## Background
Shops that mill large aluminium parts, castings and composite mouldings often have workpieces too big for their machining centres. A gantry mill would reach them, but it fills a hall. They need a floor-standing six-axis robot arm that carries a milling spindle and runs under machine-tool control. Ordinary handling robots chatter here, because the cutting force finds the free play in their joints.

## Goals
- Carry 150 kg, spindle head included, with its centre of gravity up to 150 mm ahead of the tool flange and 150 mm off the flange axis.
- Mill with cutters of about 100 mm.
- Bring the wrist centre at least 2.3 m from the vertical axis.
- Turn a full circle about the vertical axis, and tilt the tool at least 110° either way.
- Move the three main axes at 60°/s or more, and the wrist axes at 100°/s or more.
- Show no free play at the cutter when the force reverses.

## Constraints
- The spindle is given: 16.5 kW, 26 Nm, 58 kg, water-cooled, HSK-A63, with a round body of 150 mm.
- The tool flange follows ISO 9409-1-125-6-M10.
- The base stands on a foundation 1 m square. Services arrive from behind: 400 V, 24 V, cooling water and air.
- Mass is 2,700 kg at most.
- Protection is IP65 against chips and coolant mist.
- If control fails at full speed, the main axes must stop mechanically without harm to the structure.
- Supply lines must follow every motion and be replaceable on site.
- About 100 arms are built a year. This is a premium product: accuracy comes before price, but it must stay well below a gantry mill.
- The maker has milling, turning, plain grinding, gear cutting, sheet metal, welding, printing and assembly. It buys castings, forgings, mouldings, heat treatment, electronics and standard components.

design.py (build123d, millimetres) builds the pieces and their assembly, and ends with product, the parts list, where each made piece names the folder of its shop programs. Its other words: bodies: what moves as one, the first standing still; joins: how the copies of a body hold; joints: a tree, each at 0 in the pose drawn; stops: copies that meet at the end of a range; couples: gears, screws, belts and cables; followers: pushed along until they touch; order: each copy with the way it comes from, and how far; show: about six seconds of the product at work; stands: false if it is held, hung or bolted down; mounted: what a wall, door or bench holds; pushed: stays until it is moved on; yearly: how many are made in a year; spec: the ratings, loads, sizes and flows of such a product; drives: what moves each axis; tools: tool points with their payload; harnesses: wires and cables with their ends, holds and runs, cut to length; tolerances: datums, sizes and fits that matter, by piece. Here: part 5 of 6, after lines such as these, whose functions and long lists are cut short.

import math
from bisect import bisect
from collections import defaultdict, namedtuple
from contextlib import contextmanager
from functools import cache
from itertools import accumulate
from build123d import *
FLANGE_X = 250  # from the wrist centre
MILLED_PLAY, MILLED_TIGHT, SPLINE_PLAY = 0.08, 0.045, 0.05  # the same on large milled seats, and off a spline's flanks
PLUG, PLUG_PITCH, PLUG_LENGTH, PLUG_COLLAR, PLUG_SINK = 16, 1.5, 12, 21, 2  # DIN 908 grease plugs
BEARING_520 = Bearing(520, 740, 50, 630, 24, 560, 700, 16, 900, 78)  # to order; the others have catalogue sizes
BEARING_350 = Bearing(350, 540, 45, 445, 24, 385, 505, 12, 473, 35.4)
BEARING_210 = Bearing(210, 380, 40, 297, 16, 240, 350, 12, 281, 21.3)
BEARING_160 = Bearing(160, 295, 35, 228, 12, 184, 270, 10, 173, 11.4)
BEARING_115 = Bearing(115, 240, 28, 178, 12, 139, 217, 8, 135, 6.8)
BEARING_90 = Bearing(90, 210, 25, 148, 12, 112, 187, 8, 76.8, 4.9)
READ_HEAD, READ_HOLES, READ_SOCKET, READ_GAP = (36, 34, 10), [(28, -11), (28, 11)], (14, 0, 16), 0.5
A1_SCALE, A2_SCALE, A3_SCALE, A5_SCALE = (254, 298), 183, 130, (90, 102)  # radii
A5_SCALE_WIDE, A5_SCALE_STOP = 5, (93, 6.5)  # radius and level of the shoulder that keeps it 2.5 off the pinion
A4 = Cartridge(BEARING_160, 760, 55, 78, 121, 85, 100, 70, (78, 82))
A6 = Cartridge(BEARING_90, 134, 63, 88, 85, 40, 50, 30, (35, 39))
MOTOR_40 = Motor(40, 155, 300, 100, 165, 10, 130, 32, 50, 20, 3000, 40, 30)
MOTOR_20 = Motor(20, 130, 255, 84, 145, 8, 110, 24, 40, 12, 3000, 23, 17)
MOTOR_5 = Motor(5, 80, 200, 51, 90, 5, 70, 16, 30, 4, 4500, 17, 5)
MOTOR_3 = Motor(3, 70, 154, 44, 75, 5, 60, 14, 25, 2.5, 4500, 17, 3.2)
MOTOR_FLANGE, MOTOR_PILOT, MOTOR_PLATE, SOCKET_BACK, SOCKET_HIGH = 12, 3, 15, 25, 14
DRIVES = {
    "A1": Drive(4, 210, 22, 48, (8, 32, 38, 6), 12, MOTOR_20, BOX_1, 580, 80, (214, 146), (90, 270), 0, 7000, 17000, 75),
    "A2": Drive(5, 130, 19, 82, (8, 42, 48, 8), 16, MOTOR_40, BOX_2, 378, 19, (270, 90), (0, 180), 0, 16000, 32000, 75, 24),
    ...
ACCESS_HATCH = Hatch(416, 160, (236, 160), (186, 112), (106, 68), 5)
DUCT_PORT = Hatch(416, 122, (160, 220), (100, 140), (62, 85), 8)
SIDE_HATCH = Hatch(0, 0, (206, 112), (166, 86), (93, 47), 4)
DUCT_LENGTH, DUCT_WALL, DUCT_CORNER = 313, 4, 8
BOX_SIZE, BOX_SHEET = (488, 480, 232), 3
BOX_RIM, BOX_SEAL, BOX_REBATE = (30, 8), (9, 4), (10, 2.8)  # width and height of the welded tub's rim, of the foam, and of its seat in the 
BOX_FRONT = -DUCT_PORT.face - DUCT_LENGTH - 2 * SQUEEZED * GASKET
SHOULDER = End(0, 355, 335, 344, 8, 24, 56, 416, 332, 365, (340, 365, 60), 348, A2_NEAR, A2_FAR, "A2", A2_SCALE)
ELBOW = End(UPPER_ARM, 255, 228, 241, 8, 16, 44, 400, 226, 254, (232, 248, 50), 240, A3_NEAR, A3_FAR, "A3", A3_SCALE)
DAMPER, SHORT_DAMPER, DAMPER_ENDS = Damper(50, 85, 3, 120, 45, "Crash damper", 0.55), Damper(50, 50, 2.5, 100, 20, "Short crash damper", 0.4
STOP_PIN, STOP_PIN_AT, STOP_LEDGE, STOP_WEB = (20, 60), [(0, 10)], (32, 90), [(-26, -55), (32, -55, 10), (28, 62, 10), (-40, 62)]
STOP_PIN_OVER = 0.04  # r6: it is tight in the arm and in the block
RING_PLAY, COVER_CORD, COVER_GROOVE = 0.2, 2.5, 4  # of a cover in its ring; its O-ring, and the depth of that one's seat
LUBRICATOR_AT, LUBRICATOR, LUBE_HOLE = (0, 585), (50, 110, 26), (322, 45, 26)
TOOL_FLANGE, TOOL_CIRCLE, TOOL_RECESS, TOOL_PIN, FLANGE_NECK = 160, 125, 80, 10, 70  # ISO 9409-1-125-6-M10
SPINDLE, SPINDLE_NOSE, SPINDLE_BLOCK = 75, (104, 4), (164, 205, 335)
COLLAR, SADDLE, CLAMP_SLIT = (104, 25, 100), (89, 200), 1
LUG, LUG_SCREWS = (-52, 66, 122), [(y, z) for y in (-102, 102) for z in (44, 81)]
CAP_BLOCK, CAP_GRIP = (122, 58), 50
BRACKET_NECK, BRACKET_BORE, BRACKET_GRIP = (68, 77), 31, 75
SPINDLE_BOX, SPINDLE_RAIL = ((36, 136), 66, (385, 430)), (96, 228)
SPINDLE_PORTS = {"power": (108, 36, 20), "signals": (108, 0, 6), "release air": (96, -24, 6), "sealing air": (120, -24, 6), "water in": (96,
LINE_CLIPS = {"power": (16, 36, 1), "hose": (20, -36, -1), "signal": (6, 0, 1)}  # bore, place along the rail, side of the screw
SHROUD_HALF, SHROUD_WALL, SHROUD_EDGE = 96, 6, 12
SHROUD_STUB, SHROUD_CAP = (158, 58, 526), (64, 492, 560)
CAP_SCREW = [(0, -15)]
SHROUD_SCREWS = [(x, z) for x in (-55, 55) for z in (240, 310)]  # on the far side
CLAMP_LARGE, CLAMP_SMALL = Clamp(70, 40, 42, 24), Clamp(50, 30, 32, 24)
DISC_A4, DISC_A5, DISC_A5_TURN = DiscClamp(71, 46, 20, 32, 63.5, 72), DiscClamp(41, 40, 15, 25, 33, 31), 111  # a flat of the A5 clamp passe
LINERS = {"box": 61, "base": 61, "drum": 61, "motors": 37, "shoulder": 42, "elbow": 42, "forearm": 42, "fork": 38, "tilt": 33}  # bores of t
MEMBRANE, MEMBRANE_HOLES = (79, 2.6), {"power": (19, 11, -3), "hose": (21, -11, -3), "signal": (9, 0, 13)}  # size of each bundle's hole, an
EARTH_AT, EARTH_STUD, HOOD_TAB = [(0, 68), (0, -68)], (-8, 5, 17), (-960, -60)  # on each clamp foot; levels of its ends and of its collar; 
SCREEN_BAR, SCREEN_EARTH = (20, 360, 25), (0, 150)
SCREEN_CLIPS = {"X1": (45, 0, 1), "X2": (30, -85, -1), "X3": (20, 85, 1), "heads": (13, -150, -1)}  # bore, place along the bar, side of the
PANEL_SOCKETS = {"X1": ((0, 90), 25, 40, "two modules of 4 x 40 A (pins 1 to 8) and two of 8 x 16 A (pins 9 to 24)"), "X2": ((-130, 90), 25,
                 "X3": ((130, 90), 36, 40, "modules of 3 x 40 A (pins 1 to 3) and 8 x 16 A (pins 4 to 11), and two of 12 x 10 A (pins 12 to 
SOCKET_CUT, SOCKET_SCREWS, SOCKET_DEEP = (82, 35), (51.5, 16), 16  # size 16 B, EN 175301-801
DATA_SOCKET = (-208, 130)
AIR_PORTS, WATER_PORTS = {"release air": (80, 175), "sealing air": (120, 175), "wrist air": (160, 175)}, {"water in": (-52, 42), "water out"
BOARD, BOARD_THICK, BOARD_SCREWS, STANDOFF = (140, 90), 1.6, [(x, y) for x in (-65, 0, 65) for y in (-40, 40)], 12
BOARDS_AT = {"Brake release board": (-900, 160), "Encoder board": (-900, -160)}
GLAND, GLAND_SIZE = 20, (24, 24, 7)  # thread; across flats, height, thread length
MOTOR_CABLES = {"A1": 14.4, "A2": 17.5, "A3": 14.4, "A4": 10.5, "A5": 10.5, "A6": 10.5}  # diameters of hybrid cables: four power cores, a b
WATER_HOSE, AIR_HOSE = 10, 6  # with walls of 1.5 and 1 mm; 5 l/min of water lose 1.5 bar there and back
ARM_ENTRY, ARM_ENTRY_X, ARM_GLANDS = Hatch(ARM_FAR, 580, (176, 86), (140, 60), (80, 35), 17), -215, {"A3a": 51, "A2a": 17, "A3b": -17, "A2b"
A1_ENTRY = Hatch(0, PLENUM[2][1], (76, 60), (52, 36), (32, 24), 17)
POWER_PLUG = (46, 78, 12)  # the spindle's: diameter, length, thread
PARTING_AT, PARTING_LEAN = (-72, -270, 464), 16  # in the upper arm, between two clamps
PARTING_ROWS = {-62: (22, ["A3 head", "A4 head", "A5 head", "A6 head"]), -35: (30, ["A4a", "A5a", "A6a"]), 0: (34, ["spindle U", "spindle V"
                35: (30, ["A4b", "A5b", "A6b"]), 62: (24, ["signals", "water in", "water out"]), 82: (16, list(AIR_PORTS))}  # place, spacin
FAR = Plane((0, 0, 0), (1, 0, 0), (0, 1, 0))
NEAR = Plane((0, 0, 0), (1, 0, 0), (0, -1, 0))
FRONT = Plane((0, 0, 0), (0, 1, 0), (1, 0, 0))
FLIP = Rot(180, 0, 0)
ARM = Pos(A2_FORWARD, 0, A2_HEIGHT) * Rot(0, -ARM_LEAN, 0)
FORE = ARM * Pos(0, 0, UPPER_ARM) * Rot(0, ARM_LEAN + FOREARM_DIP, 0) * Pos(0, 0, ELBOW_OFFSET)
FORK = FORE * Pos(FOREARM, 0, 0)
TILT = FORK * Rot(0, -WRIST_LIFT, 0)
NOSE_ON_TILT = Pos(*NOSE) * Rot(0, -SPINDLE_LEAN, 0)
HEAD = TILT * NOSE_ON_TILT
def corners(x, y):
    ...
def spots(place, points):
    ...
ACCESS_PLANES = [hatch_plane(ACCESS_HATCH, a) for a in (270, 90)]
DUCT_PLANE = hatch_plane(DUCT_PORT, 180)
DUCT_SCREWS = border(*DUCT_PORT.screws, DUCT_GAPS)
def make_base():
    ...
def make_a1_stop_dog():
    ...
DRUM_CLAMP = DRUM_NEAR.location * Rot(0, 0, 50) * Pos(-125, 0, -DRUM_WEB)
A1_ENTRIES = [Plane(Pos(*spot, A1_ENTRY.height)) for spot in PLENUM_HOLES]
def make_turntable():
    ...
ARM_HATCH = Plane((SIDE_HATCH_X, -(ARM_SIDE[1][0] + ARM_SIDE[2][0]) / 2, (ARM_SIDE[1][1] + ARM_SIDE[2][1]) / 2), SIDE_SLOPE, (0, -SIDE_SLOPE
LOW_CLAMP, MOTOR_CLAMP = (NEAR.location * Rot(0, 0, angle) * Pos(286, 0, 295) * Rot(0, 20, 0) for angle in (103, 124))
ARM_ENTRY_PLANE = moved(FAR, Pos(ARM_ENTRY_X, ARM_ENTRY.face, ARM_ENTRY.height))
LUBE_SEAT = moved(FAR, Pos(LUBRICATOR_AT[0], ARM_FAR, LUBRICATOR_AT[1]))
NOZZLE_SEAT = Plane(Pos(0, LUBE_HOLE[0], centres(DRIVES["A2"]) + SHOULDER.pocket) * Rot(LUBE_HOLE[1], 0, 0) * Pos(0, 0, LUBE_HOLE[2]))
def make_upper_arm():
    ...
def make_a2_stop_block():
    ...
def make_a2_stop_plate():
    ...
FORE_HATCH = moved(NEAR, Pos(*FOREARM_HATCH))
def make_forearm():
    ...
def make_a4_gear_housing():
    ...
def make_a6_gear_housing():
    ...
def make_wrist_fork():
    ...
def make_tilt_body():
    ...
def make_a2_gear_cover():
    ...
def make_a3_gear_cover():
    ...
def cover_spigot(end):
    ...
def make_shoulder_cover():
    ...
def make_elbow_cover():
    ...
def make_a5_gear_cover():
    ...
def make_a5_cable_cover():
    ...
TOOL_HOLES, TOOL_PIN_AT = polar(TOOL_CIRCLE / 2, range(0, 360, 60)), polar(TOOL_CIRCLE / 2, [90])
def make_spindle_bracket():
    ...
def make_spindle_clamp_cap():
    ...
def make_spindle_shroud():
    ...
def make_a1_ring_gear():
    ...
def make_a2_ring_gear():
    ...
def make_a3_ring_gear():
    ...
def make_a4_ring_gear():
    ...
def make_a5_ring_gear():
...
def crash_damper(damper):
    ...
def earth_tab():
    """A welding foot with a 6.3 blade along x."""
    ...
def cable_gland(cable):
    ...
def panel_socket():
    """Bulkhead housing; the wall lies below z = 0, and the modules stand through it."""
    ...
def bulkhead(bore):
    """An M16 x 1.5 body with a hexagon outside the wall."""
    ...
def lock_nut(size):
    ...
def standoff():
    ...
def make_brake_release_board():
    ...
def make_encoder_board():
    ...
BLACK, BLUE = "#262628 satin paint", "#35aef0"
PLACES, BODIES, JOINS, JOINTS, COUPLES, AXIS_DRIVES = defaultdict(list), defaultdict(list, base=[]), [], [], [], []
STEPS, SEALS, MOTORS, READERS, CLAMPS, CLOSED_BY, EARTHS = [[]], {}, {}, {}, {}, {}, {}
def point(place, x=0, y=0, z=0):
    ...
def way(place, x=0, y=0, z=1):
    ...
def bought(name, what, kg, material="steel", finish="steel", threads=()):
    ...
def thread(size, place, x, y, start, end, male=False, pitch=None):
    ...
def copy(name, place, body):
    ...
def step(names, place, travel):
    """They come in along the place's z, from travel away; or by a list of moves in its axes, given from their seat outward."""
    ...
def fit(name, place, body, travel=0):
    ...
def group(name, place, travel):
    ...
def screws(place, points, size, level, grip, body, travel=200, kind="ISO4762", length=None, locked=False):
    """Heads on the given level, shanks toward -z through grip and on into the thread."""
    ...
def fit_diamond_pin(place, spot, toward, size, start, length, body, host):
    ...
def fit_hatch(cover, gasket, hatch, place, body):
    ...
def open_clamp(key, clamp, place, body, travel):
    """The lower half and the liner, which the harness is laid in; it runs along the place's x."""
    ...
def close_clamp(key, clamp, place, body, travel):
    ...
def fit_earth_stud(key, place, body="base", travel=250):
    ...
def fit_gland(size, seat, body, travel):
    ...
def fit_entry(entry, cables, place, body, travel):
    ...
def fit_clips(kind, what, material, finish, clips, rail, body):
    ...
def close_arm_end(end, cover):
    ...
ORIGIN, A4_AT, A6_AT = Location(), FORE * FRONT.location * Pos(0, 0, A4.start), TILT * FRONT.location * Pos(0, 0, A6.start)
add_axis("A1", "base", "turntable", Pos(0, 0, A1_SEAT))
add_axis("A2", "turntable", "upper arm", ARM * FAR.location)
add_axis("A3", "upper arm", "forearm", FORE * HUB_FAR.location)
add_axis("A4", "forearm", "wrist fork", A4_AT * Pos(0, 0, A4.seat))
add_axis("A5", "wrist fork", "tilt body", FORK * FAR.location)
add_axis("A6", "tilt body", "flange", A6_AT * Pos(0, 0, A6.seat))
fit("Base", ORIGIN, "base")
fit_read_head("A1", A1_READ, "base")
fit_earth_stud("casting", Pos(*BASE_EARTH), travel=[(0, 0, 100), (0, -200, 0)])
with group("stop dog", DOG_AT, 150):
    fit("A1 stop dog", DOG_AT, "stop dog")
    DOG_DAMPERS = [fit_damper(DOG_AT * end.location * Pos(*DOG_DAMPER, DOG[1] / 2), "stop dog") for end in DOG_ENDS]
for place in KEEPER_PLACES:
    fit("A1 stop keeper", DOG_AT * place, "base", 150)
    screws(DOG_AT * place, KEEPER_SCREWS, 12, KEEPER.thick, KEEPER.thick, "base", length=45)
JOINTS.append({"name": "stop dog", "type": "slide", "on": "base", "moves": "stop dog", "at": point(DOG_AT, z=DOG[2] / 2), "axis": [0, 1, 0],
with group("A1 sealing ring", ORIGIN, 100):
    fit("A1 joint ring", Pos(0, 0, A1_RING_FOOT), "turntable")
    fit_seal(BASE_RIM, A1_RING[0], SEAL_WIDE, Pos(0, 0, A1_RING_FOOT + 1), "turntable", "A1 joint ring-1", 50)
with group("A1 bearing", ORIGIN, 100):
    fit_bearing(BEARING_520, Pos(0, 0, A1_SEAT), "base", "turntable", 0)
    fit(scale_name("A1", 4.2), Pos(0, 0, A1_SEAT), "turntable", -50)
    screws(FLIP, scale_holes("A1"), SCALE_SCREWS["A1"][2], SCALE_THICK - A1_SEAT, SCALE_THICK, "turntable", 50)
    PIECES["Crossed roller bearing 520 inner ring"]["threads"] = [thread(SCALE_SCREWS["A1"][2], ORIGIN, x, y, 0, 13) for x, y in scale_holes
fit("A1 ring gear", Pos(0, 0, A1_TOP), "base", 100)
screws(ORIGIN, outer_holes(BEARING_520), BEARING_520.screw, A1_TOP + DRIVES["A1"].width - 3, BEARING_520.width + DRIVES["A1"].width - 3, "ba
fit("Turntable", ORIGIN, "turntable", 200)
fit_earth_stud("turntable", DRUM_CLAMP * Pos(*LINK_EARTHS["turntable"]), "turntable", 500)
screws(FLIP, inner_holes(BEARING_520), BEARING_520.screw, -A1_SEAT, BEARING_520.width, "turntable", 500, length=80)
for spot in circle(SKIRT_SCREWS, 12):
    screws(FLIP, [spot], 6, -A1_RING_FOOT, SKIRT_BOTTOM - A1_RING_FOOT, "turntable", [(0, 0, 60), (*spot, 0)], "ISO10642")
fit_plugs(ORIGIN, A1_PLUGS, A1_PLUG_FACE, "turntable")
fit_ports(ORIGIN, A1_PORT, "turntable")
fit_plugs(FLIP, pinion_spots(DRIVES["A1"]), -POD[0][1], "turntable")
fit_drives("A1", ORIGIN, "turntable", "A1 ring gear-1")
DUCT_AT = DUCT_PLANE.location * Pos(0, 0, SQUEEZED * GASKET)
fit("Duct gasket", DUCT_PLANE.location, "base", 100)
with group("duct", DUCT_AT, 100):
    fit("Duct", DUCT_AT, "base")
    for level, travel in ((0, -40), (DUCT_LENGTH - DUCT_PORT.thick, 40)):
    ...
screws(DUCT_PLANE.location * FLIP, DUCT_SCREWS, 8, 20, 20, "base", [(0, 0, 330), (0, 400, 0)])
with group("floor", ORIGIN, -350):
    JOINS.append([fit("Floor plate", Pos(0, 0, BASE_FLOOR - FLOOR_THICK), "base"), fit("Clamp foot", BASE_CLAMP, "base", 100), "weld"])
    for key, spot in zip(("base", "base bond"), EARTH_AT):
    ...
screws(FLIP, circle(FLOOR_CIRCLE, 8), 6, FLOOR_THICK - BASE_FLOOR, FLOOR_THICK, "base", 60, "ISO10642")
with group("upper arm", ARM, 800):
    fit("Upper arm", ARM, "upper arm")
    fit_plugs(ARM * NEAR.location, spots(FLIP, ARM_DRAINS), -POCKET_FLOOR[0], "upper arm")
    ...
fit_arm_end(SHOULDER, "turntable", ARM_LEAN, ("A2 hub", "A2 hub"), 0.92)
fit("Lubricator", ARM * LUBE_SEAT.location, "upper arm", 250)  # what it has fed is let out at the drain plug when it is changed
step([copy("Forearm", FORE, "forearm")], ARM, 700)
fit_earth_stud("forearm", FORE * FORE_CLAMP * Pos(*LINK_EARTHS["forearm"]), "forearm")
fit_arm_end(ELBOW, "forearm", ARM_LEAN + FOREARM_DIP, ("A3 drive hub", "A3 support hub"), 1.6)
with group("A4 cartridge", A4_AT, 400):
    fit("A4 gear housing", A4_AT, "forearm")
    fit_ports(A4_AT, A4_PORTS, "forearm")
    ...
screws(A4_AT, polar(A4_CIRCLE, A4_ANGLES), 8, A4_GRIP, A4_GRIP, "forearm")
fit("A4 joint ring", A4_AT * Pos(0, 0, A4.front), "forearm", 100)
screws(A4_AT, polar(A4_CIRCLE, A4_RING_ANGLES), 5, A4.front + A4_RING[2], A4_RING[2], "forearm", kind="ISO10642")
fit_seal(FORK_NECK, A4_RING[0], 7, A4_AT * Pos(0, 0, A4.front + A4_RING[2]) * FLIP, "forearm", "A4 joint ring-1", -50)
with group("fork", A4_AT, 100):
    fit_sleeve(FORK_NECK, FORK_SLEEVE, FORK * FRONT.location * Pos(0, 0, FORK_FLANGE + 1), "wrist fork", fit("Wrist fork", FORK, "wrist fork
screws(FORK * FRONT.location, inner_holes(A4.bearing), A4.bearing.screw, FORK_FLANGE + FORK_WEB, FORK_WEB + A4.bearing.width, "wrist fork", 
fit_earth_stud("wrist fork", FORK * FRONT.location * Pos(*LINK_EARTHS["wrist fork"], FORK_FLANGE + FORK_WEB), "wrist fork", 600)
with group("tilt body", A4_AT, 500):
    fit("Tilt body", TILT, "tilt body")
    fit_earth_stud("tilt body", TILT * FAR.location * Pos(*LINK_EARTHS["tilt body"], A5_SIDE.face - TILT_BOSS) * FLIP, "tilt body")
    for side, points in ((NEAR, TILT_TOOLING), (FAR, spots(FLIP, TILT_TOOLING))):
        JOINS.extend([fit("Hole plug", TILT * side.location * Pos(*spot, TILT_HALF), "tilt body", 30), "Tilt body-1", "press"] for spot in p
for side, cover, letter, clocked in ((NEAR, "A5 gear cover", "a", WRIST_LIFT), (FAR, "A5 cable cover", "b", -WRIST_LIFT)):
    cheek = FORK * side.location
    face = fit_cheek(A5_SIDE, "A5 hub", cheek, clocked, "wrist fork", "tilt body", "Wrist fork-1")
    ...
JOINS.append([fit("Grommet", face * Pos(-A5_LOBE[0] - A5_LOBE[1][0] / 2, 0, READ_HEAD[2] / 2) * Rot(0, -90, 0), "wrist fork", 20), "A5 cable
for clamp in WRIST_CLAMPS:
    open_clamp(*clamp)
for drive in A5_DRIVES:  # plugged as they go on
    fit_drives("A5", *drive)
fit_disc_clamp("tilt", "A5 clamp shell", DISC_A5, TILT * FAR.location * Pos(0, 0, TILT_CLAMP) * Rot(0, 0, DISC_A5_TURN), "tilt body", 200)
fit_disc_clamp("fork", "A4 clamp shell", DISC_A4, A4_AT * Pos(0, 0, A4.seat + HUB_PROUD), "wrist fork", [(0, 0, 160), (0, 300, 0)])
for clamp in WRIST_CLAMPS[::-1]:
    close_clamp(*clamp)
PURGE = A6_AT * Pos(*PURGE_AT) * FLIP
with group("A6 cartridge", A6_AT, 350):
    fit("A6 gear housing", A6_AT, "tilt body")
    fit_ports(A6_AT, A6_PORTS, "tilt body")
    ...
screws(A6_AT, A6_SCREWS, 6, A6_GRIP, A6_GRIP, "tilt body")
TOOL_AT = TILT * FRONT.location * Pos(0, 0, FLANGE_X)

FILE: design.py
SPINDLE_NAME = "motor spindle 16.5 kW, 16000 rpm, 400 V, 30 A, asynchronous, water-cooled, HSK-A63, with encoder, drawbar, pneumatic tool release and sealing air; plugs and swivel hose couplings at the back"
CUTTER_NAME = "face mill 96 mm on an HSK-A63 arbor, with six coated carbide inserts"
fit_diamond_pin(TOOL_AT, TOOL_PIN_AT[0], (0, 0), TOOL_PIN, -10, 20, "flange", "Tool flange-1")
# The grommet floats between the flange's recess and the bracket's pilot, so it turns with the lines and does not wring them; it is counted with the flange
bought("Membrane grommet", f"slit membrane grommet {MEMBRANE[0]} x {MEMBRANE[1]}, FKM in a PTFE sliding rim, pierced for each line", 0.02, "rubber FKM", "black rubber")
fit("Membrane grommet", TOOL_AT * Pos(0, 0, -8), "flange", 50)
with group("bracket", TOOL_AT, 100):
    fit("Spindle bracket", HEAD, "flange")
    JOINS.append([fit("A6 joint ring", TOOL_AT, "flange", -60), "Spindle bracket-1", "press"])
screws(TOOL_AT, TOOL_HOLES, 10, BRACKET_GRIP, BRACKET_GRIP, "flange", 350)
bought("Spindle housing", SPINDLE_NAME, 46, "steel and copper", BLACK, [*(thread(6, NEAR.location, x, z, -SPINDLE_BLOCK[0] / 2, 15 - SPINDLE_BLOCK[0] / 2) for x, z in SHROUD_SCREWS),
                                                                        *(thread(5, FRONT.location, y, z, SPINDLE_RAIL[0], SPINDLE_RAIL[0] - 13) for y, z in RAIL_HOLES),
                                                                        thread(40, ORIGIN, *SPINDLE_PORTS["power"][:2], SPINDLE_BOX[2][0], SPINDLE_BOX[2][0] - SOCKET_HIGH, True, PLUG_PITCH)])
step([copy("Spindle housing", HEAD, "flange"), copy(bought("Spindle shaft", SPINDLE_NAME, 12), HEAD, "spindle")], HEAD * FRONT.location, 250)
JOINS.append([step([copy("Spindle clamp cap", HEAD, "flange")], HEAD * FRONT.location, 200)[0], "Spindle housing-1", "clamp"])
screws(HEAD * FRONT.location, LUG_SCREWS, 12, CAP_GRIP, CAP_GRIP + CLAMP_SLIT, "flange")
SPINDLE_SOCKETS = {name: HEAD * Pos(x, y, SPINDLE_BOX[2][0] - SOCKET_HIGH) * FLIP for name, (x, y, _) in SPINDLE_PORTS.items()}
bought("Spindle power plug", "M40 power plug, 3 poles and earth, 630 V, IP67, with a four-hole seal and grip for 6 mm cores and a screen ring for their braid", 0.35, "brass", "nickel",
       [thread(40, ORIGIN, 0, 0, -POWER_PLUG[2], 0, pitch=PLUG_PITCH)])
fit("Spindle power plug", SPINDLE_SOCKETS["power"], "flange", [(0, 0, 20), (100, 0, 0)])
fit_clips("Line clip", "rubber-lined P-clip DIN 3016", "rubber EPDM", "black rubber", LINE_CLIPS, HEAD * FRONT.location * Pos(0, *SPINDLE_RAIL[::-1]), "flange")
step([copy(bought("Face mill", CUTTER_NAME, 2.1, finish="blackened steel"), HEAD, "spindle"),
      *(copy(bought("Cutting insert", CUTTER_NAME, 0.02, "carbide", "gold"), HEAD * place, "spindle") for place in insert_places())], HEAD, -100)
JOINS.append(["Face mill-1", "Spindle shaft-1", "press"])
JOINTS.append({"name": "spindle", "type": "hinge", "on": "flange", "moves": "spindle", "at": point(HEAD), "axis": way(HEAD, z=-1)})
AXIS_DRIVES.append({"joint": "spindle", "by": ["Spindle housing-1", "Spindle shaft-1"], "rated": 26, "peak": 35, "speed": 96000})

# ---------------------------------------------------------------- box and glands
fit("Duct gasket", DUCT_AT * Pos(0, 0, DUCT_LENGTH), "base", 100)
with group("tray", DUCT_PLANE.location, 100):
    tray = fit("Box tray", BOX_AT, "base")
    inside = [fit("Clamp foot", BOX_CLAMP, "base", 250), fit("Screen bar", SCREEN_BAR_AT, "base", 250)]
    sides = [fit("Box side", BOX_AT * Rot(0, 0, turn) * NEAR.location * Pos(0, 0, TRAY_HALF - BOX_SHEET), "base", 50) for turn in (0, 180)]
    rim = fit("Box rim", BOX_AT * Pos(0, 0, TRAY_HIGH), "base", 50)
    JOINS.extend([piece, tray, "weld"] for piece in (*inside, *sides, rim))  # sides and rim are welded tight all round, and ground flush
    JOINS.extend([piece, rim, "weld"] for piece in sides)
screws(DUCT_PLANE.location, DUCT_SCREWS, 8, BOX_SHEET - BOX_FRONT - DUCT_PORT.face, BOX_SHEET, "base", [(0, 0, 60), (0, 250, 0)])
PANEL = BOX_AT * FRONT.location * Pos(0, 0, -BOX_SIZE[0] / 2)
for name, (spot, *_, modules) in PANEL_SOCKETS.items():
    fit(bought(f"Panel socket {name}", f"heavy-duty bulkhead connector, size 16 B, with flange gasket; hinged frame with {modules}", 0.3, "aluminium", "grey paint"), PANEL * Pos(*spot) * FLIP, "base", 60)
    screws(PANEL * Pos(*spot) * FLIP, corners(*SOCKET_SCREWS), 4, 5, 5, "base", 60)
BULKHEAD_THREAD = [thread(16, ORIGIN, 0, 0, 0, -14, True, 1.5)]
bought("Data socket", "M12 panel socket with 4 flying leads, M16x1.5 body with sealing ring, 30 V, 2 A", 0.025, "brass", "nickel", BULKHEAD_THREAD)
bought("Bulkhead fitting", "push-in bulkhead fitting M16x1.5 for 6 mm hose, with sealing ring", 0.03, "brass", "nickel", BULKHEAD_THREAD)
bought("Bulkhead nut", "lock nut M16x1.5", 0.005, "brass", "nickel", [thread(16, ORIGIN, 0, 0, 0, 4, pitch=1.5)])
for unit, spot in (("Data socket", DATA_SOCKET), *(("Bulkhead fitting", spot) for spot in AIR_PORTS.values())):
    fit(unit, PANEL * Pos(*spot) * FLIP, "base", 60)
    fit("Bulkhead nut", PANEL * Pos(*spot, BOX_SHEET), "base", [(0, 0, 60), (-spot[0] / 4, 0, 0), (0, 150, 0)])
bought("Gland nut", "lock nut M20x1.5", 0.007, "brass", "nickel", [thread(GLAND, ORIGIN, 0, 0, 0, 4, pitch=PLUG_PITCH)])
for name, spot in WATER_PORTS.items():  # the water hoses pass through the box unbroken
    CLAMPS[f"{name} gland"] = fit_gland(WATER_HOSE, PANEL * Pos(*spot) * FLIP, "base", 60)
    fit("Gland nut", PANEL * Pos(*spot, BOX_SHEET), "base", [(0, 0, 60), (0, 250, 0)])
bought("Stand-off", "hexagon stand-off M3 x 12, male and female", 0.003, "brass", "nickel", [thread(3, ORIGIN, 0, 0, 0, -BOX_SHEET, True), thread(3, ORIGIN, 0, 0, STANDOFF, STANDOFF - 8)])
for board, spot in BOARDS_AT.items():
    step([copy("Stand-off", Pos(*spot) * Pos(x, y, BOX_SHEET), "base") for x, y in BOARD_SCREWS], ORIGIN, 250)
    fit(board, Pos(*spot, BOX_SHEET + STANDOFF), "base", 250)
    screws(Pos(*spot, BOX_SHEET + STANDOFF), BOARD_SCREWS, 3, BOARD_THICK, BOARD_THICK, "base", 250)
for key, spot in zip(("box", "hood bond"), EARTH_AT):
    fit_earth_stud(key, BOX_CLAMP * Pos(*spot, CLAMP_FOOT.thick))
fit_earth_stud("screen bar", SCREEN_BAR_AT * Pos(*SCREEN_EARTH))
TRUNK_CLAMPS = [("box", CLAMP_LARGE, BOX_CLAMP * Pos(0, 0, CLAMP_FOOT.thick), "base", 250),
                ("base", CLAMP_LARGE, BASE_CLAMP * Pos(0, 0, CLAMP_FOOT.thick), "base", [(0, 0, 105), (-BASE_CLAMP.position.X, 0, 0), (0, 600, 0)]),
                ("drum", CLAMP_LARGE, DRUM_CLAMP, "turntable", 700), ("shoulder", CLAMP_SMALL, ARM * LOW_CLAMP, "upper arm", 200),
                ("motors", CLAMP_SMALL, ARM * MOTOR_CLAMP, "upper arm", 200)]
for clamp in TRUNK_CLAMPS:
    open_clamp(*clamp)

# ---------------------------------------------------------------- the trunk is drawn in from the box, plugs first; its clamps are closed with each axis at mid-range, then the covers
for clamp in TRUNK_CLAMPS[::-1]:
    close_clamp(*clamp)
fit_clips("Screen clip", "EMC earthing P-clip, tinned copper, lined with knitted copper mesh", "copper", "nickel", SCREEN_CLIPS, SCREEN_BAR_AT * Rot(0, 0, 90), "base")
for letter, plane in zip("ab", A1_ENTRIES):
    fit_entry(A1_ENTRY, {f"A1{letter}": 0}, plane.location, "turntable", [(0, 0, 40), (-400, 0, 0)])
fit_entry(ARM_ENTRY, ARM_GLANDS, ARM * ARM_ENTRY_PLANE.location, "upper arm", [(0, 0, 30), (-400, 0, 0)])
fit("Spindle shroud", HEAD, "flange", 350)
screws(HEAD * FAR.location, spots(FLIP, SHROUD_SCREWS), 6, SHROUD_HALF, SHROUD_HALF - SPINDLE_BLOCK[0] / 2, "flange", 60, "ISO10642")
JOINS.append([fit("Shroud cap", HEAD * Pos(SHROUD_STUB[0], 0, SHROUD_CAP[1]), "flange", 80), "Spindle shroud-1", "press"])
screws(HEAD * Pos(SHROUD_STUB[0], 0, SHROUD_CAP[1]) * FAR.location, CAP_SCREW, 6, SHROUD_CAP[0] + MILLED_TIGHT, 0, "flange", 40, "ISO4026", 6)
for plane in ACCESS_PLANES:
    fit_hatch("Access cover", "Access gasket", ACCESS_HATCH, plane.location, "base")
fit_hatch("Side plate", "Side gasket", SIDE_HATCH, ARM * ARM_HATCH.location, "upper arm")
fit_hatch("Side plate", "Side gasket", SIDE_HATCH, FORE * FORE_HATCH.location, "forearm")
close_arm_end(SHOULDER, "Shoulder cover")
close_arm_end(ELBOW, "Elbow cover")
bought("Box seal", "self-adhesive EPDM foam frame gasket, 9 x 4, without a joint", 0.02, "foam EPDM", "black rubber")
JOINS.append([fit("Box seal", BOX_AT * Pos(0, 0, TRAY_HIGH + RIM.thick - BOX_REBATE[1]), "base", 260), rim, "glue"])
HOOD_EARTH = Pos(*HOOD_TAB, BOX_SIZE[2] - BOX_SHEET) * FLIP
with group("hood", BOX_AT, 260):
    JOINS.append([fit("Box hood", BOX_AT * Pos(0, 0, BOX_SIZE[2] - BOX_SHEET), "base"), fit(bought("Earth tab", "spot-welded earth tab 6.3 x 0.8", 0.004), HOOD_EARTH, "base", 260), "weld"])
screws(BOX_AT, HOOD_SCREWS, 5, BOX_SIZE[2], BOX_SHEET, "base", 40, "ISO7380")

# ================================================================ wiring: two harnesses through the six hollow axes
# Both are finished and tested on the bench. They part behind the upper arm's side plate, where every line has a coupling of its own.
# The four read heads that come with a lead are mounted first, and their leads are laid in at the clamps.
TRUNK, WRIST = ({"name": name, "after": CLAMPS[last][0], "ends": {}, "holds": {}, "runs": [], "wires": [], "cables": []} for name, last in (("Arm", "motors"), ("Wrist", "forearm")))
HOLDS = {key: {"by": piece, "at": point(place), "along": way(place, 1, 0, 0), **({"after": CLOSED_BY[key]} if key in CLOSED_BY else {})} for key, (piece, place) in CLAMPS.items()}
POWER_CORES = {"U": "brown", "V": "black", "W": "grey", "PE": "green-yellow"}
DATA_CORES = {"data+": "blue", "data-": "white", "data screen": "yellow"}
BUS_CORES = ("brown", "white", "green", "yellow")
MOTOR_MM2 = {"A1": 2.5, "A2": 6, "A3": 2.5, "A4": 0.75, "A5": 0.75, "A6": 0.75}
FIRST_PIN = {"A2": 1, "A1": 9, "A3": 17, "A4": 1, "A5": 9, "A6": 17}  # of each axis's eight power cores on X1 or X2; A2 has the 40 A contacts
DATA_MM2 = {17: 0.25, 23: 0.25, 40: 0.5}  # by the plug's size
BRAKE_AMPS = {"A1": 0.8, "A2": 1, "A3": 0.8, "A4": 0.5, "A5": 0.5, "A6": 0.4}
PLUG_EXITS = {"A1a": (ORIGIN, 0, 0, -1), "A1b": (ORIGIN, 0, 0, -1), "A2a": (ARM, -1, 0, 0.6), "A2b": (ARM, -0.2, 0, 1), "A3a": (ARM, -1, 0, 0), "A3b": (ARM, -0.2, 0, -1),
              "A4a": (FORE, -1, 0, 0), "A4b": (FORE, -1, 0, 0), "A6a": (TILT, 1, 0, 0), "A6b": (TILT, 1, 0, 0)}
PARTING = {name: ARM * Pos(*PARTING_AT) * Rot(-PARTING_LEAN, 0, 0) * Pos(x, apart * (k - (len(names) - 1) / 2)) for x, (apart, names) in PARTING_ROWS.items() for k, name in enumerate(names)}
EARTH_WIRE = "10 mm2 flex green-yellow"


def run(harness, start, length, frame, points, end, cover=None):
    via = [start, length, *(point(frame, *p) for p in points), end]
    harness["runs"].append({"via": via, "cover": cover} if cover else via)
    harness["holds"].update({key: HOLDS[key] for key in (start, end) if key in HOLDS})


def end_on(piece, by, place, **more):
    return {"on": piece, "by": by, "at": point(place), "out": way(place), "row": way(place, 1, 0, 0), **more}


def earth_end(key, *out):
    stud, place = EARTHS[key]
    return {"on": stud, "by": "ring M6", "at": point(place), "out": way(place, *out, 0), "row": way(place)}


def couple(name, by, lead, **more):
    """An inline pair, with so much line from each half to its clamp. Gives the name of its end in both harnesses."""
    end = f"{name} coupling"
    for harness, other, clamp, place in ((TRUNK, WRIST, "shoulder", PARTING[name] * FLIP), (WRIST, TRUNK, "elbow", PARTING[name])):
        harness["ends"][end] = {"by": by, "body": "upper arm", "at": point(place), "out": way(place), "row": way(place, 1, 0, 0), "mates": f"{other['name']}.{end}", "keyed": "coding and label", **more}
        run(harness, clamp, lead, ORIGIN, [], end)
    return end


def cable(harness, kind, start, end, cores=None, pins=None, **more):
    """cores: net, colour and amps. They count from 1 at both ends, unless pins gives those at the start."""
    listed = {"cores": [[net, str(pins[n] if pins else n + 1), str(n + 1), colour, amps] for n, (net, colour, amps) in enumerate(cores)]} if cores else {}
    harness["cables"].append({"kind": kind, "from": start, "to": end, **listed, **more})


for name, (spot, pins, amps, _) in PANEL_SOCKETS.items():
    TRUNK["ends"][name] = end_on(f"Panel socket {name}-1", f"heavy-duty {pins}", PANEL * Pos(*spot, SOCKET_DEEP), amps=amps, keyed="coding pins")
for ref in ("J1", "J2", "J3", "J4"):
    TRUNK["ends"][f"brake {ref}"] = {"board": "Brake release board-1", "ref": ref}
TRUNK["ends"]["encoder J2"] = {"board": "Encoder board-1", "ref": "J2"}

for panel in ("X1", "X2"):
    TRUNK["ends"][f"{panel} fan"] = {"by": "strip", "at": point(Pos(CLAMPS[f"{panel} clip"][1].position), -25), "along": [-1, 0, 0]}

for k, (key, (stator, socket)) in enumerate(sorted(MOTORS.items())):
    axis, panel, slot = key[:2], f"X{k // 6 + 1}", k % 6
    motor, brake, plug = DRIVES[axis].motor, f"brake J{k // 6 + 3}", f"M{DRIVES[axis].motor.plug} 9"
    end = (WRIST if key in PARTING else TRUNK)["ends"][key] = end_on(stator, plug, socket, keyed="length and label")
    if axis == "A6":  # plugged as the cartridge goes in
        end["after"] = stator
    if key in PLUG_EXITS:  # angled plugs
        leaves = way(*PLUG_EXITS[key])
        end.update(exit=leaves, row=way(ORIGIN, *Vector(leaves).cross(Vector(way(socket)))))
    cores = [*(("PE" if net == "PE" else f"{key} {net}", MOTOR_MM2[axis], colour, motor.amps * (net != "PE"), f"{panel}.{FIRST_PIN[axis] + 4 * (slot % 2) + n}") for n, (net, colour) in enumerate(POWER_CORES.items())),
             *((f"{key} {net}", DATA_MM2[motor.plug], colour, 0.15, None) for net, colour in DATA_CORES.items()),
             (f"BRAKE_{axis}", 0.5, "red", BRAKE_AMPS[axis], f"{brake}.{slot + 1}"), ("RETURN", 0.5, "violet", BRAKE_AMPS[axis], f"{brake}.{slot + 7 + k // 6}")]
    kind, listed = f"9x{MOTOR_MM2[axis]} screened robot cable, 600 V", [(net, f"{colour} {mm2} mm2", amps) for net, mm2, colour, amps, _ in cores]
    far = couple(key, plug, 140 if axis == "A5" else 145) if key in PARTING else key
    cable(TRUNK, kind, f"{panel} fan", far, listed, range(9 * slot + 1, 9 * slot + 10), d=MOTOR_CABLES[axis])
    if key in PARTING:
        cable(WRIST, kind, far, key, listed, d=MOTOR_CABLES[axis])
    TRUNK["wires"] += [[net, f"{panel} fan.{9 * slot + n + 1}", pin, f"{mm2} mm2 {colour}", amps] for n, (net, mm2, colour, amps, pin) in enumerate(cores) if pin]
    # The data pair keeps its twist, screen and sheath, straight up to its module
    TRUNK["cables"].append({"kind": f"3x{DATA_MM2[motor.plug]} screened cable, a twisted pair and its drain", "from": f"{panel} fan", "to": f"X{k // 6 + 4}",
                            "cores": [[f"{key} {net}", str(9 * slot + n + 5), str(3 * slot + n + 1), colour, 0.15] for n, (net, colour) in enumerate(DATA_CORES.items())]})

for k, (axis, (head, place)) in enumerate(READERS.items()):
    key, kind = f"{axis} head", "4x0.14 screened robot cable"
    if axis in ("A4", "A6"):  # all that is in a cartridge is plugged
        end = end_on(head, "M8 4", place * Pos(*READ_SOCKET), after=head)
    else:
        end = end_on(head, "lead", place * Pos(READ_HEAD[0], 0, READ_HEAD[2] / 2) * FRONT.location, pitch=1)
    (WRIST if key in PARTING else TRUNK)["ends"][key] = end
    cores = [(net, colour, 0.1) for net, colour in zip(("+5V", "GND", f"{axis}_A", f"{axis}_B"), BUS_CORES)]
    far = couple(key, "M8 4", 178) if key in PARTING else key
    cable(TRUNK, kind, "encoder J2", far, cores, [2 * k + pin for pin in (1, 2, 13, 14)])
    if key in PARTING:
        cable(WRIST, kind, far, key, cores)
WRIST["ends"]["A5 head coupling"]["fitted_in_place"] = True  # its lead first passes the grommet in the cover

WRIST["ends"]["spindle power"] = end_on("Spindle housing-1", "M40 4", SPINDLE_SOCKETS["power"] * Pos(0, 0, POWER_PLUG[1]), drawn="Spindle power plug-1", after="Spindle power plug-1")
for name in list(SPINDLE_PORTS)[1:]:
    WRIST["ends"][f"spindle {name}"] = end_on("Spindle housing-1", "M12 8" if name == "signals" else "fitting", SPINDLE_SOCKETS[name], after="Spindle housing-1")
for name, (x, z) in {"power": (-6, 7), "signal": (7, 7)}.items():
    WRIST["ends"][f"{name} strip"] = {"by": "strip", "body": "tilt body", "at": point(TILT, x, 58, z), "along": way(TILT, max(x, 0), -24, 4)}
for n, (net, colour) in enumerate(list(POWER_CORES.items())[:3], 1):  # a screened torsion cable and a screened single-pole coupling for each phase
    net, kind = f"spindle {net}", "1x10 screened robot cable, 1000 V"
    far = couple(net, "M23 1", 122 if n == 2 else 128, amps=60, mm2=10)
    cable(TRUNK, kind, "X3", far, [(net, colour, 30)], [n])
    WRIST["cables"].append({"kind": kind, "from": far, "to": "power strip", "cores": [[net, "1", str(n), colour, 30]]})
    WRIST["wires"].append([net, f"power strip.{n}", f"spindle power.{n}", f"10 mm2 flex 600 V {colour}", 30])
cores = [(f"spindle {net}", colour, 0.1) for net, colour in zip(("5 V", "0 V", "data+", "data-", "heat+", "heat-", "clamped", "released"), (*BUS_CORES, "grey", "pink", "blue", "red"))]
cable(TRUNK, "8x0.14 screened robot cable", "X3", couple("signals", "M12 8", 166), cores, range(5, 13))
cable(WRIST, "8x0.14 screened robot cable", "signals coupling", "signal strip", cores)
WRIST["wires"] += [[net, f"signal strip.{n}", f"spindle signals.{n}", f"0.14 mm2 flex {colour}", amps] for n, (net, colour, amps) in enumerate(cores, 1)]
TRUNK["wires"] += [[net, f"X3.{n + 13}", f"brake J1.{n + 1}", f"1 mm2 {colour}", 4] for n, (net, colour) in enumerate((("+24V_IN", "red"),) * 2 + (("GND", "blue"),) * 2)]
BRAKE_SIGNALS = [*(f"RELEASE_{axis}" for axis in DRIVES), "ENABLE", None, *(f"STATE_{axis}" for axis in DRIVES), "STATE_RETURN"]
TRUNK["wires"] += [[net, f"X3.{n + 17}", f"brake J2.{BRAKE_SIGNALS.index(net) + 1}", "0.25 mm2 orange", 0.01] for n, net in enumerate(filter(None, BRAKE_SIGNALS))]

# The earth of the spindle's connector goes from its frame to the screen bar, and on from link to link. Where it goes on, both wires are crimped in one lug for 25 mm2, so that no stud can break it.
for harness, studs in ((TRUNK, {"box": (-1, 0), "screen bar": (-1, 0), "base": (1, 0), "turntable": (-1, 1), "trunk": (1, 0)}),
                       (WRIST, {"spindle": (1, 0), "wrist": (1, 0), "forearm": (1, 0), "wrist fork": (0, -1), "tilt body": (0, 1)})):
    harness["ends"].update({f"{key} earth": earth_end(key, *out) for key, out in studs.items()})
for harness, chain in ((TRUNK, ["X1.25", "base earth.1"]), (TRUNK, ["X2.25", "box earth.1"]), (TRUNK, ["X3.36", "screen bar earth.1", "turntable earth.1", "trunk earth.1"]),
                       (WRIST, ["spindle earth.1", "spindle power.4"]), (WRIST, ["wrist earth.1", "forearm earth.1", "wrist fork earth.1", "tilt body earth.1"])):
    harness["wires"] += [["PE", a, b, EARTH_WIRE, 0] for a, b in zip(chain, chain[1:])]

WRIST["ends"]["purge"] = end_on("Purge nozzle-1", "fitting", PURGE * Pos(0, 0, 20), after="Purge nozzle-1")
for k, (name, spot) in enumerate(AIR_PORTS.items(), 1):
    TRUNK["ends"][name] = end_on(f"Bulkhead fitting-{k}", "fitting", PANEL * Pos(*spot, 14))
    run(TRUNK, "box", 370 + 20 * k, ORIGIN, [], name)
for name, spot in WATER_PORTS.items():
    TRUNK["ends"][name] = {"by": "open", "at": point(PANEL, *spot, -60), "out": way(PANEL)}  # on to the chiller
    run(TRUNK, "box", 365, ORIGIN, [(SCREEN_BAR_AT.position.X, *spot)], f"{name} gland")
    run(TRUNK, f"{name} gland", 52, ORIGIN, [], name)
for name in (*AIR_PORTS, *WATER_PORTS):
    kind, size = ("PU hose 6x4", AIR_HOSE) if name in AIR_PORTS else ("PU hose 10x7", WATER_HOSE)
    cable(TRUNK, kind, name, couple(name, "fitting", 215 if name in AIR_PORTS else 205), d=size)
    cable(WRIST, kind, f"{name} coupling", f"spindle {name}" if name in SPINDLE_PORTS else "purge", d=size)

# In the box, each cable's outer screen is bared and wrapped in mesh where a clip holds it on the screen bar; a clip takes six at most, so that all lie on its rim.
for key, length in {"X1": 155, "X2": 190, "X3": 190, "heads": 240}.items():
    run(TRUNK, "box", length, ORIGIN, [], f"{key} clip", "ties")
run(TRUNK, "X1 clip", 25, ORIGIN, [], "X1 fan")
run(TRUNK, "X2 clip", 25, ORIGIN, [], "X2 fan")
run(TRUNK, "X3 clip", 145, ORIGIN, [], "X3")
run(TRUNK, "X1 fan", 105, ORIGIN, [], "X1")
run(TRUNK, "X2 fan", 120, ORIGIN, [], "X2")
run(TRUNK, "X1 fan", 165, ORIGIN, [], "X4")
run(TRUNK, "X2 fan", 180, ORIGIN, [], "X5")
run(TRUNK, "X1 fan", 325, ORIGIN, [(-1075, 30, 100), (-1000, 80, 130)], "brake J3", "braid")
run(TRUNK, "X2 fan", 415, ORIGIN, [(-1070, -55, 100), (-950, 60, 130)], "brake J4", "braid")
run(TRUNK, "X3", 230, ORIGIN, [(-1040, 170, 100)], "brake J1", "braid")
run(TRUNK, "X3", 395, ORIGIN, [(-1000, 190, 140)], "brake J2", "braid")
run(TRUNK, "heads clip", 390, ORIGIN, [(-1075, -170, 75), (-1020, -170, 130), (-930, -140, 130)], "encoder J2", "ties")
run(TRUNK, "X2", 380, ORIGIN, [(-1020, 0, 100)], "box earth")
run(TRUNK, "X3 clip", 130, ORIGIN, [], "screen bar earth")
run(TRUNK, "base", 200, ORIGIN, [(-130, 35, 40)], "base earth")
# Up to the parting
run(TRUNK, "box", 690, ORIGIN, [(-730, 0, 95), (-410, 0, 95)], "base", "ties")
run(TRUNK, "base", 1275, ORIGIN, [(-50, 0, 110), (0, 0, 300), (20, 30, 520), (150, 110, 720)], "drum")
run(TRUNK, "drum", 985, ARM, [(10, 100, -20), (30, -100, -50), (20, -300, -50), (-10, -395, 90)], "shoulder")
run(TRUNK, "drum", 1000, ARM, [(0, 100, -50), (10, -100, -90), (0, -300, -85), (-55, -395, 70)], "motors")
run(TRUNK, "drum", 190, DRUM_CLAMP, [(-55, 18, 42), (-80, 55, 36), (-62, 72, 14)], "turntable earth")
run(TRUNK, "shoulder", 115, ORIGIN, [], "trunk earth")
run(TRUNK, "drum", 1300, ORIGIN, [(400, 90, 1050), (290, 20, 1060), (140, -30, 790), (-100, -55, 640), (-280, -55, 615)], "A1a gland")
run(TRUNK, "drum", 1435, ORIGIN, [(400, 130, 1070), (280, 100, 1080), (120, 55, 800), (-100, 55, 650), (-280, 55, 615)], "A1b gland")
run(TRUNK, "A1a gland", 240, ORIGIN, [], "A1a")
run(TRUNK, "A1b gland", 240, ORIGIN, [], "A1b")
for key, x in ARM_GLANDS.items():
    run(TRUNK, "motors", 875, ARM, [(-225, -240, 410), (ARM_ENTRY_X + x / 2, -70, 512), (ARM_ENTRY_X + x, 220, 570)], f"{key} gland")
run(TRUNK, "A2a gland", 1000, ARM, [(-195, 520, 530), (-130, 630, 300), (-20, 640, 50)], "A2a")
run(TRUNK, "A2b gland", 645, ARM, [(-270, 520, 530), (-250, 630, 330)], "A2b")
run(TRUNK, "A3a gland", 600, ARM, [(-155, 500, 620), (-70, 590, 780)], "A3a")
run(TRUNK, "A3b gland", 725, ARM, [(-235, 500, 620), (-215, 595, 820)], "A3b")
run(TRUNK, "base", 890, ORIGIN, [(-90, -60, 40), (40, -220, 80), (170, -180, 280), (170, -60, 390)], "A1 head")
run(TRUNK, "motors", 425, ARM, [(-230, -305, 280), (-290, -310, 190), (-260, -322, 60)], "A2 head")
# From the parting on
run(WRIST, "elbow", 1040, ARM, [(-60, -212, 780), (-50, -275, 900), (-35, -250, 1020), (-20, -120, 1035), (110, 0, 1030)], "forearm")
run(WRIST, "forearm", 1050, FORE, [(600, 0, 0)], "fork")
run(WRIST, "fork", 785, FORK, [(-305, 40, 0), (-275, 150, 0), (-230, 270, -10), (-120, 320, -10), (-15, 250, 0)], "tilt", "braid")
run(WRIST, "tilt", 260, TILT, [(10, 0, 30), (60, -55, 62)], "purge")
run(WRIST, "forearm", 206, FORE, [], "A4a")
run(WRIST, "forearm", 181, FORE, [], "A4b")
run(WRIST, "fork", 200, FORK, [], "A5a")
run(WRIST, "fork", 200, FORK, [], "A5b")
run(WRIST, "tilt", 500, TILT, [(30, -20, 20), (50, -50, -20)], "A6a")
run(WRIST, "tilt", 510, TILT, [(30, -20, 20), (50, -50, -20)], "A6b")
run(WRIST, "elbow", 445, ARM, [(-130, -205, 800), (-215, -215, 950)], "A3 head")
run(WRIST, "forearm", 405, FORE, [], "A4 head")
run(WRIST, "fork", 330, FORK, [(-300, 50, -10), (-250, 135, -5)], "A5 head")
run(WRIST, "tilt", 185, TILT, [], "A6 head")
run(WRIST, "elbow", 385, ARM, [(35, -275, 470)], "spindle earth")
run(WRIST, "elbow", 395, ARM, [(48, -270, 470)], "wrist earth")
run(WRIST, "forearm", 119, FORE, [], "forearm earth")
run(WRIST, "fork", 105, FORK, [], "wrist fork earth")
run(WRIST, "tilt", 90, TILT, [], "tilt body earth")
# No sheathed cable bears the twist of A6, so the sheaths end behind the tilt clamp. The cores go on loose, the signals in pairs, in two copper braids
# that carry the screens on to the plugs' shells. The power cores loop back to meet the axis early: 400 mm along it take 500 degrees a metre, and they bear 560.
# The hoses turn freely in their clip and in the spindle's swivel couplings.
for key in ("power", "signal"):
    run(WRIST, "tilt", 49, TILT, [], f"{key} strip", "shrink")
for key, start, side, length, lead in (("power", "power strip", 1, 1070, [(-4, -28, 26), (-42, -66, 16), (-80, -28, 6), (-42, 11, -3)]),
                                       ("signal", "signal strip", -1, 720, [(30, 18, 15)]), ("hose", "tilt", -1, 875, [(25, 8, -22)])):
    along = [(x, *MEMBRANE_HOLES[key][1:]) for x in (120, FLANGE_X - 7)]
    around = [point(NOSE_ON_TILT, x, side * y, z + 12 * (key == "signal")) for x, y, z in ((-115, 22, 124), (-62, 65, 122), (0, 94, 128), (70, 72, 155))]
    run(WRIST, start, length, TILT, [*lead, *along, *around], f"{key} clip", None if key == "hose" else "braid")
run(WRIST, "power clip", 65, HEAD, [], "spindle power", "braid")
run(WRIST, "signal clip", 110, HEAD, [], "spindle signals", "braid")
for name in list(SPINDLE_PORTS)[2:]:
    run(WRIST, "hose clip", 150, HEAD, [], f"spindle {name}")


def bond(name, after, start, length, end):
    return {"name": name, "after": after, "ends": {"a": start, "b": end}, "runs": [["a", length, "b"]], "wires": [["PE", "a.1", "b.1", "6 mm2 flex green-yellow", 0]]}


DATA_LINK = {"name": "Data link", "after": "Encoder board-1",
             "ends": {"board": {"board": "Encoder board-1", "ref": "J1"}, "socket": end_on("Data socket-1", "lead", PANEL * Pos(*DATA_SOCKET, 14), pitch=2)},
             "runs": [{"via": ["board", 300, "socket"], "cover": "twisted"}],
             "wires": [[net, f"board.{n + 1}", f"socket.{n + 1}", f"0.25 mm2 {BUS_CORES[n]}", 0.3] for n, net in enumerate(("+24V_IN", "GND", "LINK_A", "LINK_B"))]}
GREASE_LINE = {"name": "Grease line", "after": "Lubricator-1",
               "ends": {"a": end_on("Lubricator-1", "fitting", ARM * LUBE_SEAT.location * FLIP * Pos(0, 0, LUBRICATOR[2])), "b": end_on(nozzle, "fitting", ARM * NOZZLE_SEAT.location * Pos(0, 0, 20))},
               "runs": [["a", 160, "b"]], "cables": [{"kind": "PU hose 6x4", "d": AIR_HOSE, "from": "a", "to": "b"}]}
HARNESSES = [DATA_LINK, TRUNK, WRIST, GREASE_LINE, bond("Base bond", "@floor", earth_end("base bond", 0, -1), 400, earth_end("casting", -1, 1)),
             bond("Hood bond", "Box seal-1", earth_end("hood bond", 1, 0), 450, end_on("Earth tab-1", "spade 6.3", HOOD_EARTH * Pos(6, 0, 5.6) * FRONT.location))]


def copies(name, piece):
    return [place * piece for place in PLACES[name]]


if __name__ == "__main__":
    assembly = Compound(children=[
        *copies("Base", make_base()),  # Base
        *copies("A1 stop dog", make_a1_stop_dog()),  # A1 stop dog
        *copies("A1 stop keeper", make_a1_stop_keeper()),  # A1 stop keeper
        *copies("A1 joint ring", make_a1_joint_ring()),  # A1 joint ring
        *copies("A1 ring gear", make_a1_ring_gear()),  # A1 ring gear
        *copies("Turntable", make_turntable()),  # Turntable
        *copies("A1 pinion", make_a1_pinion()),  # A1 pinion
        *copies("Upper arm", make_upper_arm()),  # Upper arm
        *copies("A2 hub", make_a2_hub()),  # A2 hub
        *copies("A2 shim", make_a2_shim()),  # A2 shim
        *copies("A2 stop plate", make_a2_stop_plate()),  # A2 stop plate
        *copies("A2 stop block", make_a2_stop_block()),  # A2 stop block
        *copies("A2 ring gear", make_a2_ring_gear()),  # A2 ring gear
        *copies("A2 gear cover", make_a2_gear_cover()),  # A2 gear cover
        *copies("A2 pinion", make_a2_pinion()),  # A2 pinion
        *copies("Forearm", make_forearm()),  # Forearm
        *copies("A3 drive hub", make_a3_drive_hub()),  # A3 drive hub
        *copies("A3 ring gear", make_a3_ring_gear()),  # A3 ring gear
        *copies("A3 support hub", make_a3_support_hub()),  # A3 support hub
        *copies("A3 shim", make_a3_shim()),  # A3 shim
        *copies("A3 gear cover", make_a3_gear_cover()),  # A3 gear cover
        *copies("A3 pinion", make_a3_pinion()),  # A3 pinion
        *copies("A4 gear housing", make_a4_gear_housing()),  # A4 gear housing
        *copies("A4 ring gear", make_a4_ring_gear()),  # A4 ring gear
        *copies("Wrist pinion", make_wrist_pinion()),  # Wrist pinion
        *copies("A4 joint ring", make_a4_joint_ring()),  # A4 joint ring

        *copies("A4 clamp shell", make_a4_clamp_shell()),  # A4 clamp shell
        *copies("Wrist fork", make_wrist_fork()),  # Wrist fork
        *copies("Tilt body", make_tilt_body()),  # Tilt body
        *copies("A5 clamp shell", make_a5_clamp_shell()),  # A5 clamp shell
        *copies("A5 hub", make_a5_hub()),  # A5 hub
        *copies("A5 shim", make_a5_shim()),  # A5 shim
        *copies("A5 ring gear", make_a5_ring_gear()),  # A5 ring gear
        *copies("A5 gear cover", make_a5_gear_cover()),  # A5 gear cover
        *copies("A5 cable cover", make_a5_cable_cover()),  # A5 cable cover
        *copies("A6 gear housing", make_a6_gear_housing()),  # A6 gear housing
        *copies("A6 ring gear", make_a6_ring_gear()),  # A6 ring gear
        *copies("A6 seal carrier", make_a6_seal_carrier()),  # A6 seal carrier
        *copies("Tool flange", make_tool_flange()),  # Tool flange
        *copies("A6 pinion", make_a6_pinion()),  # A6 pinion
        *copies("Spindle bracket", make_spindle_bracket()),  # Spindle bracket
        *copies("A6 joint ring", make_a6_joint_ring()),  # A6 joint ring
        *copies("Spindle clamp cap", make_spindle_clamp_cap()),  # Spindle clamp cap
        *copies("Spindle shroud", make_spindle_shroud()),  # Spindle shroud
        *copies("Shroud cap", make_shroud_cap()),  # Shroud cap
        *copies("Duct", make_duct()),  # Duct
        *copies("Duct flange", make_duct_flange()),  # Duct flange
        *copies("Floor plate", make_floor_plate()),  # Floor plate
        *copies("Clamp foot", make_clamp_foot()),  # Clamp foot
        *copies("Large clamp half", make_large_clamp_half()),  # Large clamp half
        *copies("Guide post", make_guide_post()),  # Guide post
        *copies("Cable guide", make_cable_guide()),  # Cable guide
        *copies("Box tray", make_box_tray()),  # Box tray
        *copies("Brake release board", make_brake_release_board()),  # Brake release board
        *copies("Encoder board", make_encoder_board()),  # Encoder board
        *copies("Small clamp half", make_small_clamp_half()),  # Small clamp half
        *copies("Access gasket", make_access_gasket()),  # Access gasket
        *copies("Access cover", make_access_cover()),  # Access cover
        *copies("Side gasket", make_side_gasket()),  # Side gasket
        *copies("Side plate", make_side_plate()),  # Side plate
        *copies("A2 joint ring", make_a2_joint_ring()),  # A2 joint ring
        *copies("Shoulder cover", make_shoulder_cover()),  # Shoulder cover
        *copies("A3 joint ring", make_a3_joint_ring()),  # A3 joint ring
        *copies("Elbow cover", make_elbow_cover()),  # Elbow cover
        *copies("Box hood", make_box_hood()),  # Box hood
        *copies("Duct gasket", make_duct_gasket()),  # Duct gasket
        *copies("Read head arm", make_read_head_arm()),  # Read head arm
        *copies("Screen bar", make_screen_bar()),  # Screen bar
        *copies("Box side", make_box_side()),  # Box side
        *copies("Box rim", make_box_rim()),  # Box rim
        *copies("A1 encoder read head", read_head()),  # A1 encoder read head
        *copies("Shaft seal 760", lip_seal(*SEALS[760])),  # Shaft seal 760
        *copies("Crossed roller bearing 520 outer ring", bearing_ring(BEARING_520, outer=True)),  # Crossed roller bearing 520 outer ring
        *copies("Crossed roller bearing 520 inner ring", bearing_ring(BEARING_520, outer=False)),  # Crossed roller bearing 520 inner ring
        *copies("A1 encoder scale", a1_scale()),  # A1 encoder scale
        *copies("Grease plug", grease_plug()),  # Grease plug
        *copies("A1 gearbox housing", gearbox_housing(DRIVES["A1"])),  # A1 gearbox housing
        *copies("A1 gearbox output shaft", gearbox_output(DRIVES["A1"])),  # A1 gearbox output shaft
        *copies("A1 gearbox input shaft", gearbox_input(DRIVES["A1"])),  # A1 gearbox input shaft
        *copies("Shaft end washer M12", washer(12)),  # Shaft end washer M12
        *copies("Servo motor 130 stator", motor_stator(MOTOR_20)),  # Servo motor 130 stator
        *copies("Servo motor 130 rotor", motor_rotor(MOTOR_20)),  # Servo motor 130 rotor
        *copies("Short crash damper", crash_damper(SHORT_DAMPER)),  # Short crash damper
        *copies("Port plug", port_plug()),  # Port plug
        *copies("Shaft seal 430", lip_seal(*SEALS[430])),  # Shaft seal 430
        *copies("Crossed roller bearing 350 outer ring", bearing_ring(BEARING_350, outer=True)),  # Crossed roller bearing 350 outer ring
        *copies("Crossed roller bearing 350 inner ring", bearing_ring(BEARING_350, outer=False)),  # Crossed roller bearing 350 inner ring
        *copies("A2 encoder scale", a2_scale()),  # A2 encoder scale
        *copies("A2 encoder read head", read_head(hung=True)),  # A2 encoder read head
        *copies("A2 gearbox housing", gearbox_housing(DRIVES["A2"])),  # A2 gearbox housing
        *copies("A2 gearbox output shaft", gearbox_output(DRIVES["A2"])),  # A2 gearbox output shaft
        *copies("A2 gearbox idler wheel", gearbox_idler(DRIVES["A2"])),  # A2 gearbox idler wheel
        *copies("A2 gearbox input shaft", gearbox_input(DRIVES["A2"])),  # A2 gearbox input shaft
        *copies("Shaft end washer M16", washer(16)),  # Shaft end washer M16
        *copies("Servo motor 155 stator", motor_stator(MOTOR_40)),  # Servo motor 155 stator
        *copies("Servo motor 155 rotor", motor_rotor(MOTOR_40)),  # Servo motor 155 rotor
        *copies("Shaft seal 280", lip_seal(*SEALS[280])),  # Shaft seal 280
        *copies("Crossed roller bearing 210 outer ring", bearing_ring(BEARING_210, outer=True)),  # Crossed roller bearing 210 outer ring
        *copies("Crossed roller bearing 210 inner ring", bearing_ring(BEARING_210, outer=False)),  # Crossed roller bearing 210 inner ring
        *copies("Sealing cap 210", sealing_cap(210)),  # Sealing cap 210
        *copies("Shaft seal 210", lip_seal(*SEALS[210])),  # Shaft seal 210
        *copies("Crossed roller bearing 160 outer ring", bearing_ring(BEARING_160, outer=True)),  # Crossed roller bearing 160 outer ring
        *copies("Crossed roller bearing 160 inner ring", bearing_ring(BEARING_160, outer=False)),  # Crossed roller bearing 160 inner ring
        *copies("A3 encoder scale", a3_scale()),  # A3 encoder scale
        *copies("A3 encoder read head", read_head()),  # A3 encoder read head
        *copies("A3 gearbox housing", gearbox_housing(DRIVES["A3"])),  # A3 gearbox housing
        *copies("A3 gearbox output shaft", gearbox_output(DRIVES["A3"])),  # A3 gearbox output shaft
        *copies("A3 gearbox idler wheel", gearbox_idler(DRIVES["A3"])),  # A3 gearbox idler wheel
        *copies("A3 gearbox input shaft", gearbox_input(DRIVES["A3"])),  # A3 gearbox input shaft
        *copies("Shaft seal 170", lip_seal(*SEALS[170])),  # Shaft seal 170
        *copies("A4 encoder scale", ring_scale(A4.scale, READ_HEAD[2])),  # A4 encoder scale
        *copies("A4 encoder read head", read_head(socket=True)),  # A4 encoder read head
        *copies("A4 gearbox housing", gearbox_housing(DRIVES["A4"])),  # A4 gearbox housing
        *copies("A4 gearbox output shaft", gearbox_output(DRIVES["A4"])),  # A4 gearbox output shaft
        *copies("A4 gearbox input shaft", gearbox_input(DRIVES["A4"])),  # A4 gearbox input shaft
        *copies("Shaft end washer M8", washer(8)),  # Shaft end washer M8
        *copies("Servo motor 80 stator", motor_stator(MOTOR_5)),  # Servo motor 80 stator
        *copies("Servo motor 80 rotor", motor_rotor(MOTOR_5)),  # Servo motor 80 rotor
        *copies("Diamond pin 6x16", diamond_pin(6, 16)),  # Diamond pin 6x16
        *copies("Shaft seal 270", lip_seal(*SEALS[270])),  # Shaft seal 270
        *copies("Hole plug", rubber_plug()),  # Hole plug
        *copies("Shaft seal 160", lip_seal(*SEALS[160])),  # Shaft seal 160
        *copies("Crossed roller bearing 115 outer ring", bearing_ring(BEARING_115, outer=True)),  # Crossed roller bearing 115 outer ring
        *copies("Crossed roller bearing 115 inner ring", bearing_ring(BEARING_115, outer=False)),  # Crossed roller bearing 115 inner ring
        *copies("Sealing cap 115", sealing_cap(115)),  # Sealing cap 115
        *copies("A5 gearbox housing", gearbox_housing(DRIVES["A5"])),  # A5 gearbox housing
        *copies("A5 gearbox output shaft", gearbox_output(DRIVES["A5"])),  # A5 gearbox output shaft
        *copies("A5 gearbox input shaft", gearbox_input(DRIVES["A5"])),  # A5 gearbox input shaft
        *copies("A5 encoder scale", ring_scale(A5_SCALE, A5_SCALE_WIDE)),  # A5 encoder scale
        *copies("Shaft seal 95", lip_seal(*SEALS[95])),  # Shaft seal 95
        *copies("A5 encoder read head", read_head()),  # A5 encoder read head
        *copies("Grommet", rubber_plug(4.4)),  # Grommet
        *copies("Shaft seal 80", lip_seal(*SEALS[80])),  # Shaft seal 80
        *copies("Crossed roller bearing 90 outer ring", bearing_ring(BEARING_90, outer=True)),  # Crossed roller bearing 90 outer ring
        *copies("Crossed roller bearing 90 inner ring", bearing_ring(BEARING_90, outer=False)),  # Crossed roller bearing 90 inner ring
        *copies("Shaft seal 140", lip_seal(*SEALS[140])),  # Shaft seal 140
        *copies("Membrane grommet", membrane_grommet()),  # Membrane grommet
        *copies("Purge nozzle", purge_nozzle()),  # Purge nozzle
        *copies("A6 encoder scale", ring_scale(A6.scale, READ_HEAD[2])),  # A6 encoder scale
        *copies("A6 encoder read head", read_head(socket=True)),  # A6 encoder read head
        *copies("A6 gearbox housing", gearbox_housing(DRIVES["A6"])),  # A6 gearbox housing
        *copies("A6 gearbox output shaft", gearbox_output(DRIVES["A6"])),  # A6 gearbox output shaft
        *copies("A6 gearbox input shaft", gearbox_input(DRIVES["A6"])),  # A6 gearbox input shaft
        *copies("Shaft end washer M6", washer(6)),  # Shaft end washer M6
        *copies("Servo motor 70 stator", motor_stator(MOTOR_3)),  # Servo motor 70 stator
        *copies("Servo motor 70 rotor", motor_rotor(MOTOR_3)),  # Servo motor 70 rotor
        *copies("Diamond pin 10x20", diamond_pin(10, 20)),  # Diamond pin 10x20
        *copies("Spindle housing", spindle_housing()),  # Spindle housing
        *copies("Spindle shaft", spindle_shaft()),  # Spindle shaft
        *copies("Face mill", face_mill()),  # Face mill
        *copies("Cutting insert", insert()),  # Cutting insert
        *copies("Edge protector", edge_protector()),  # Edge protector
        *copies("Clamp liner 38", clamp_liner(LINERS["fork"], DISC_A4.bore, DISC_A4.thick)),  # Clamp liner 38
        *copies("Earth tab", earth_tab()),  # Earth tab
        *copies("Earth stud", earth_stud()),  # Earth stud
        *copies("Panel socket X1", panel_socket()),  # Panel socket X1
        *copies("Panel socket X2", panel_socket()),  # Panel socket X2
        *copies("Panel socket X3", panel_socket()),  # Panel socket X3
        *copies("Panel socket X4", panel_socket()),  # Panel socket X4
        *copies("Data socket", bulkhead(10)),  # Data socket
        *copies("Bulkhead nut", lock_nut(16)),  # Bulkhead nut
        *copies("Gland nut", lock_nut(GLAND)),  # Gland nut
        *copies("Cable gland 10", cable_gland(WATER_HOSE)),  # Cable gland 10
        *copies("Bulkhead fitting", bulkhead(6)),  # Bulkhead fitting
        *copies("Stand-off", standoff()),  # Stand-off
        *copies("O-ring 680x2.5", o_ring(cover_spigot(SHOULDER), COVER_CORD)),  # O-ring 680x2.5
        *copies("O-ring 464x2.5", o_ring(cover_spigot(ELBOW), COVER_CORD)),  # O-ring 464x2.5
        *copies("Box seal", box_seal()),  # Box seal
        *copies("Crash damper", crash_damper(DAMPER)),  # Crash damper
        *copies("Grease nozzle", grease_nozzle()),  # Grease nozzle
        *copies("Stop pin", dowel(STOP_PIN[0] + STOP_PIN_OVER, STOP_PIN[1])),  # Stop pin
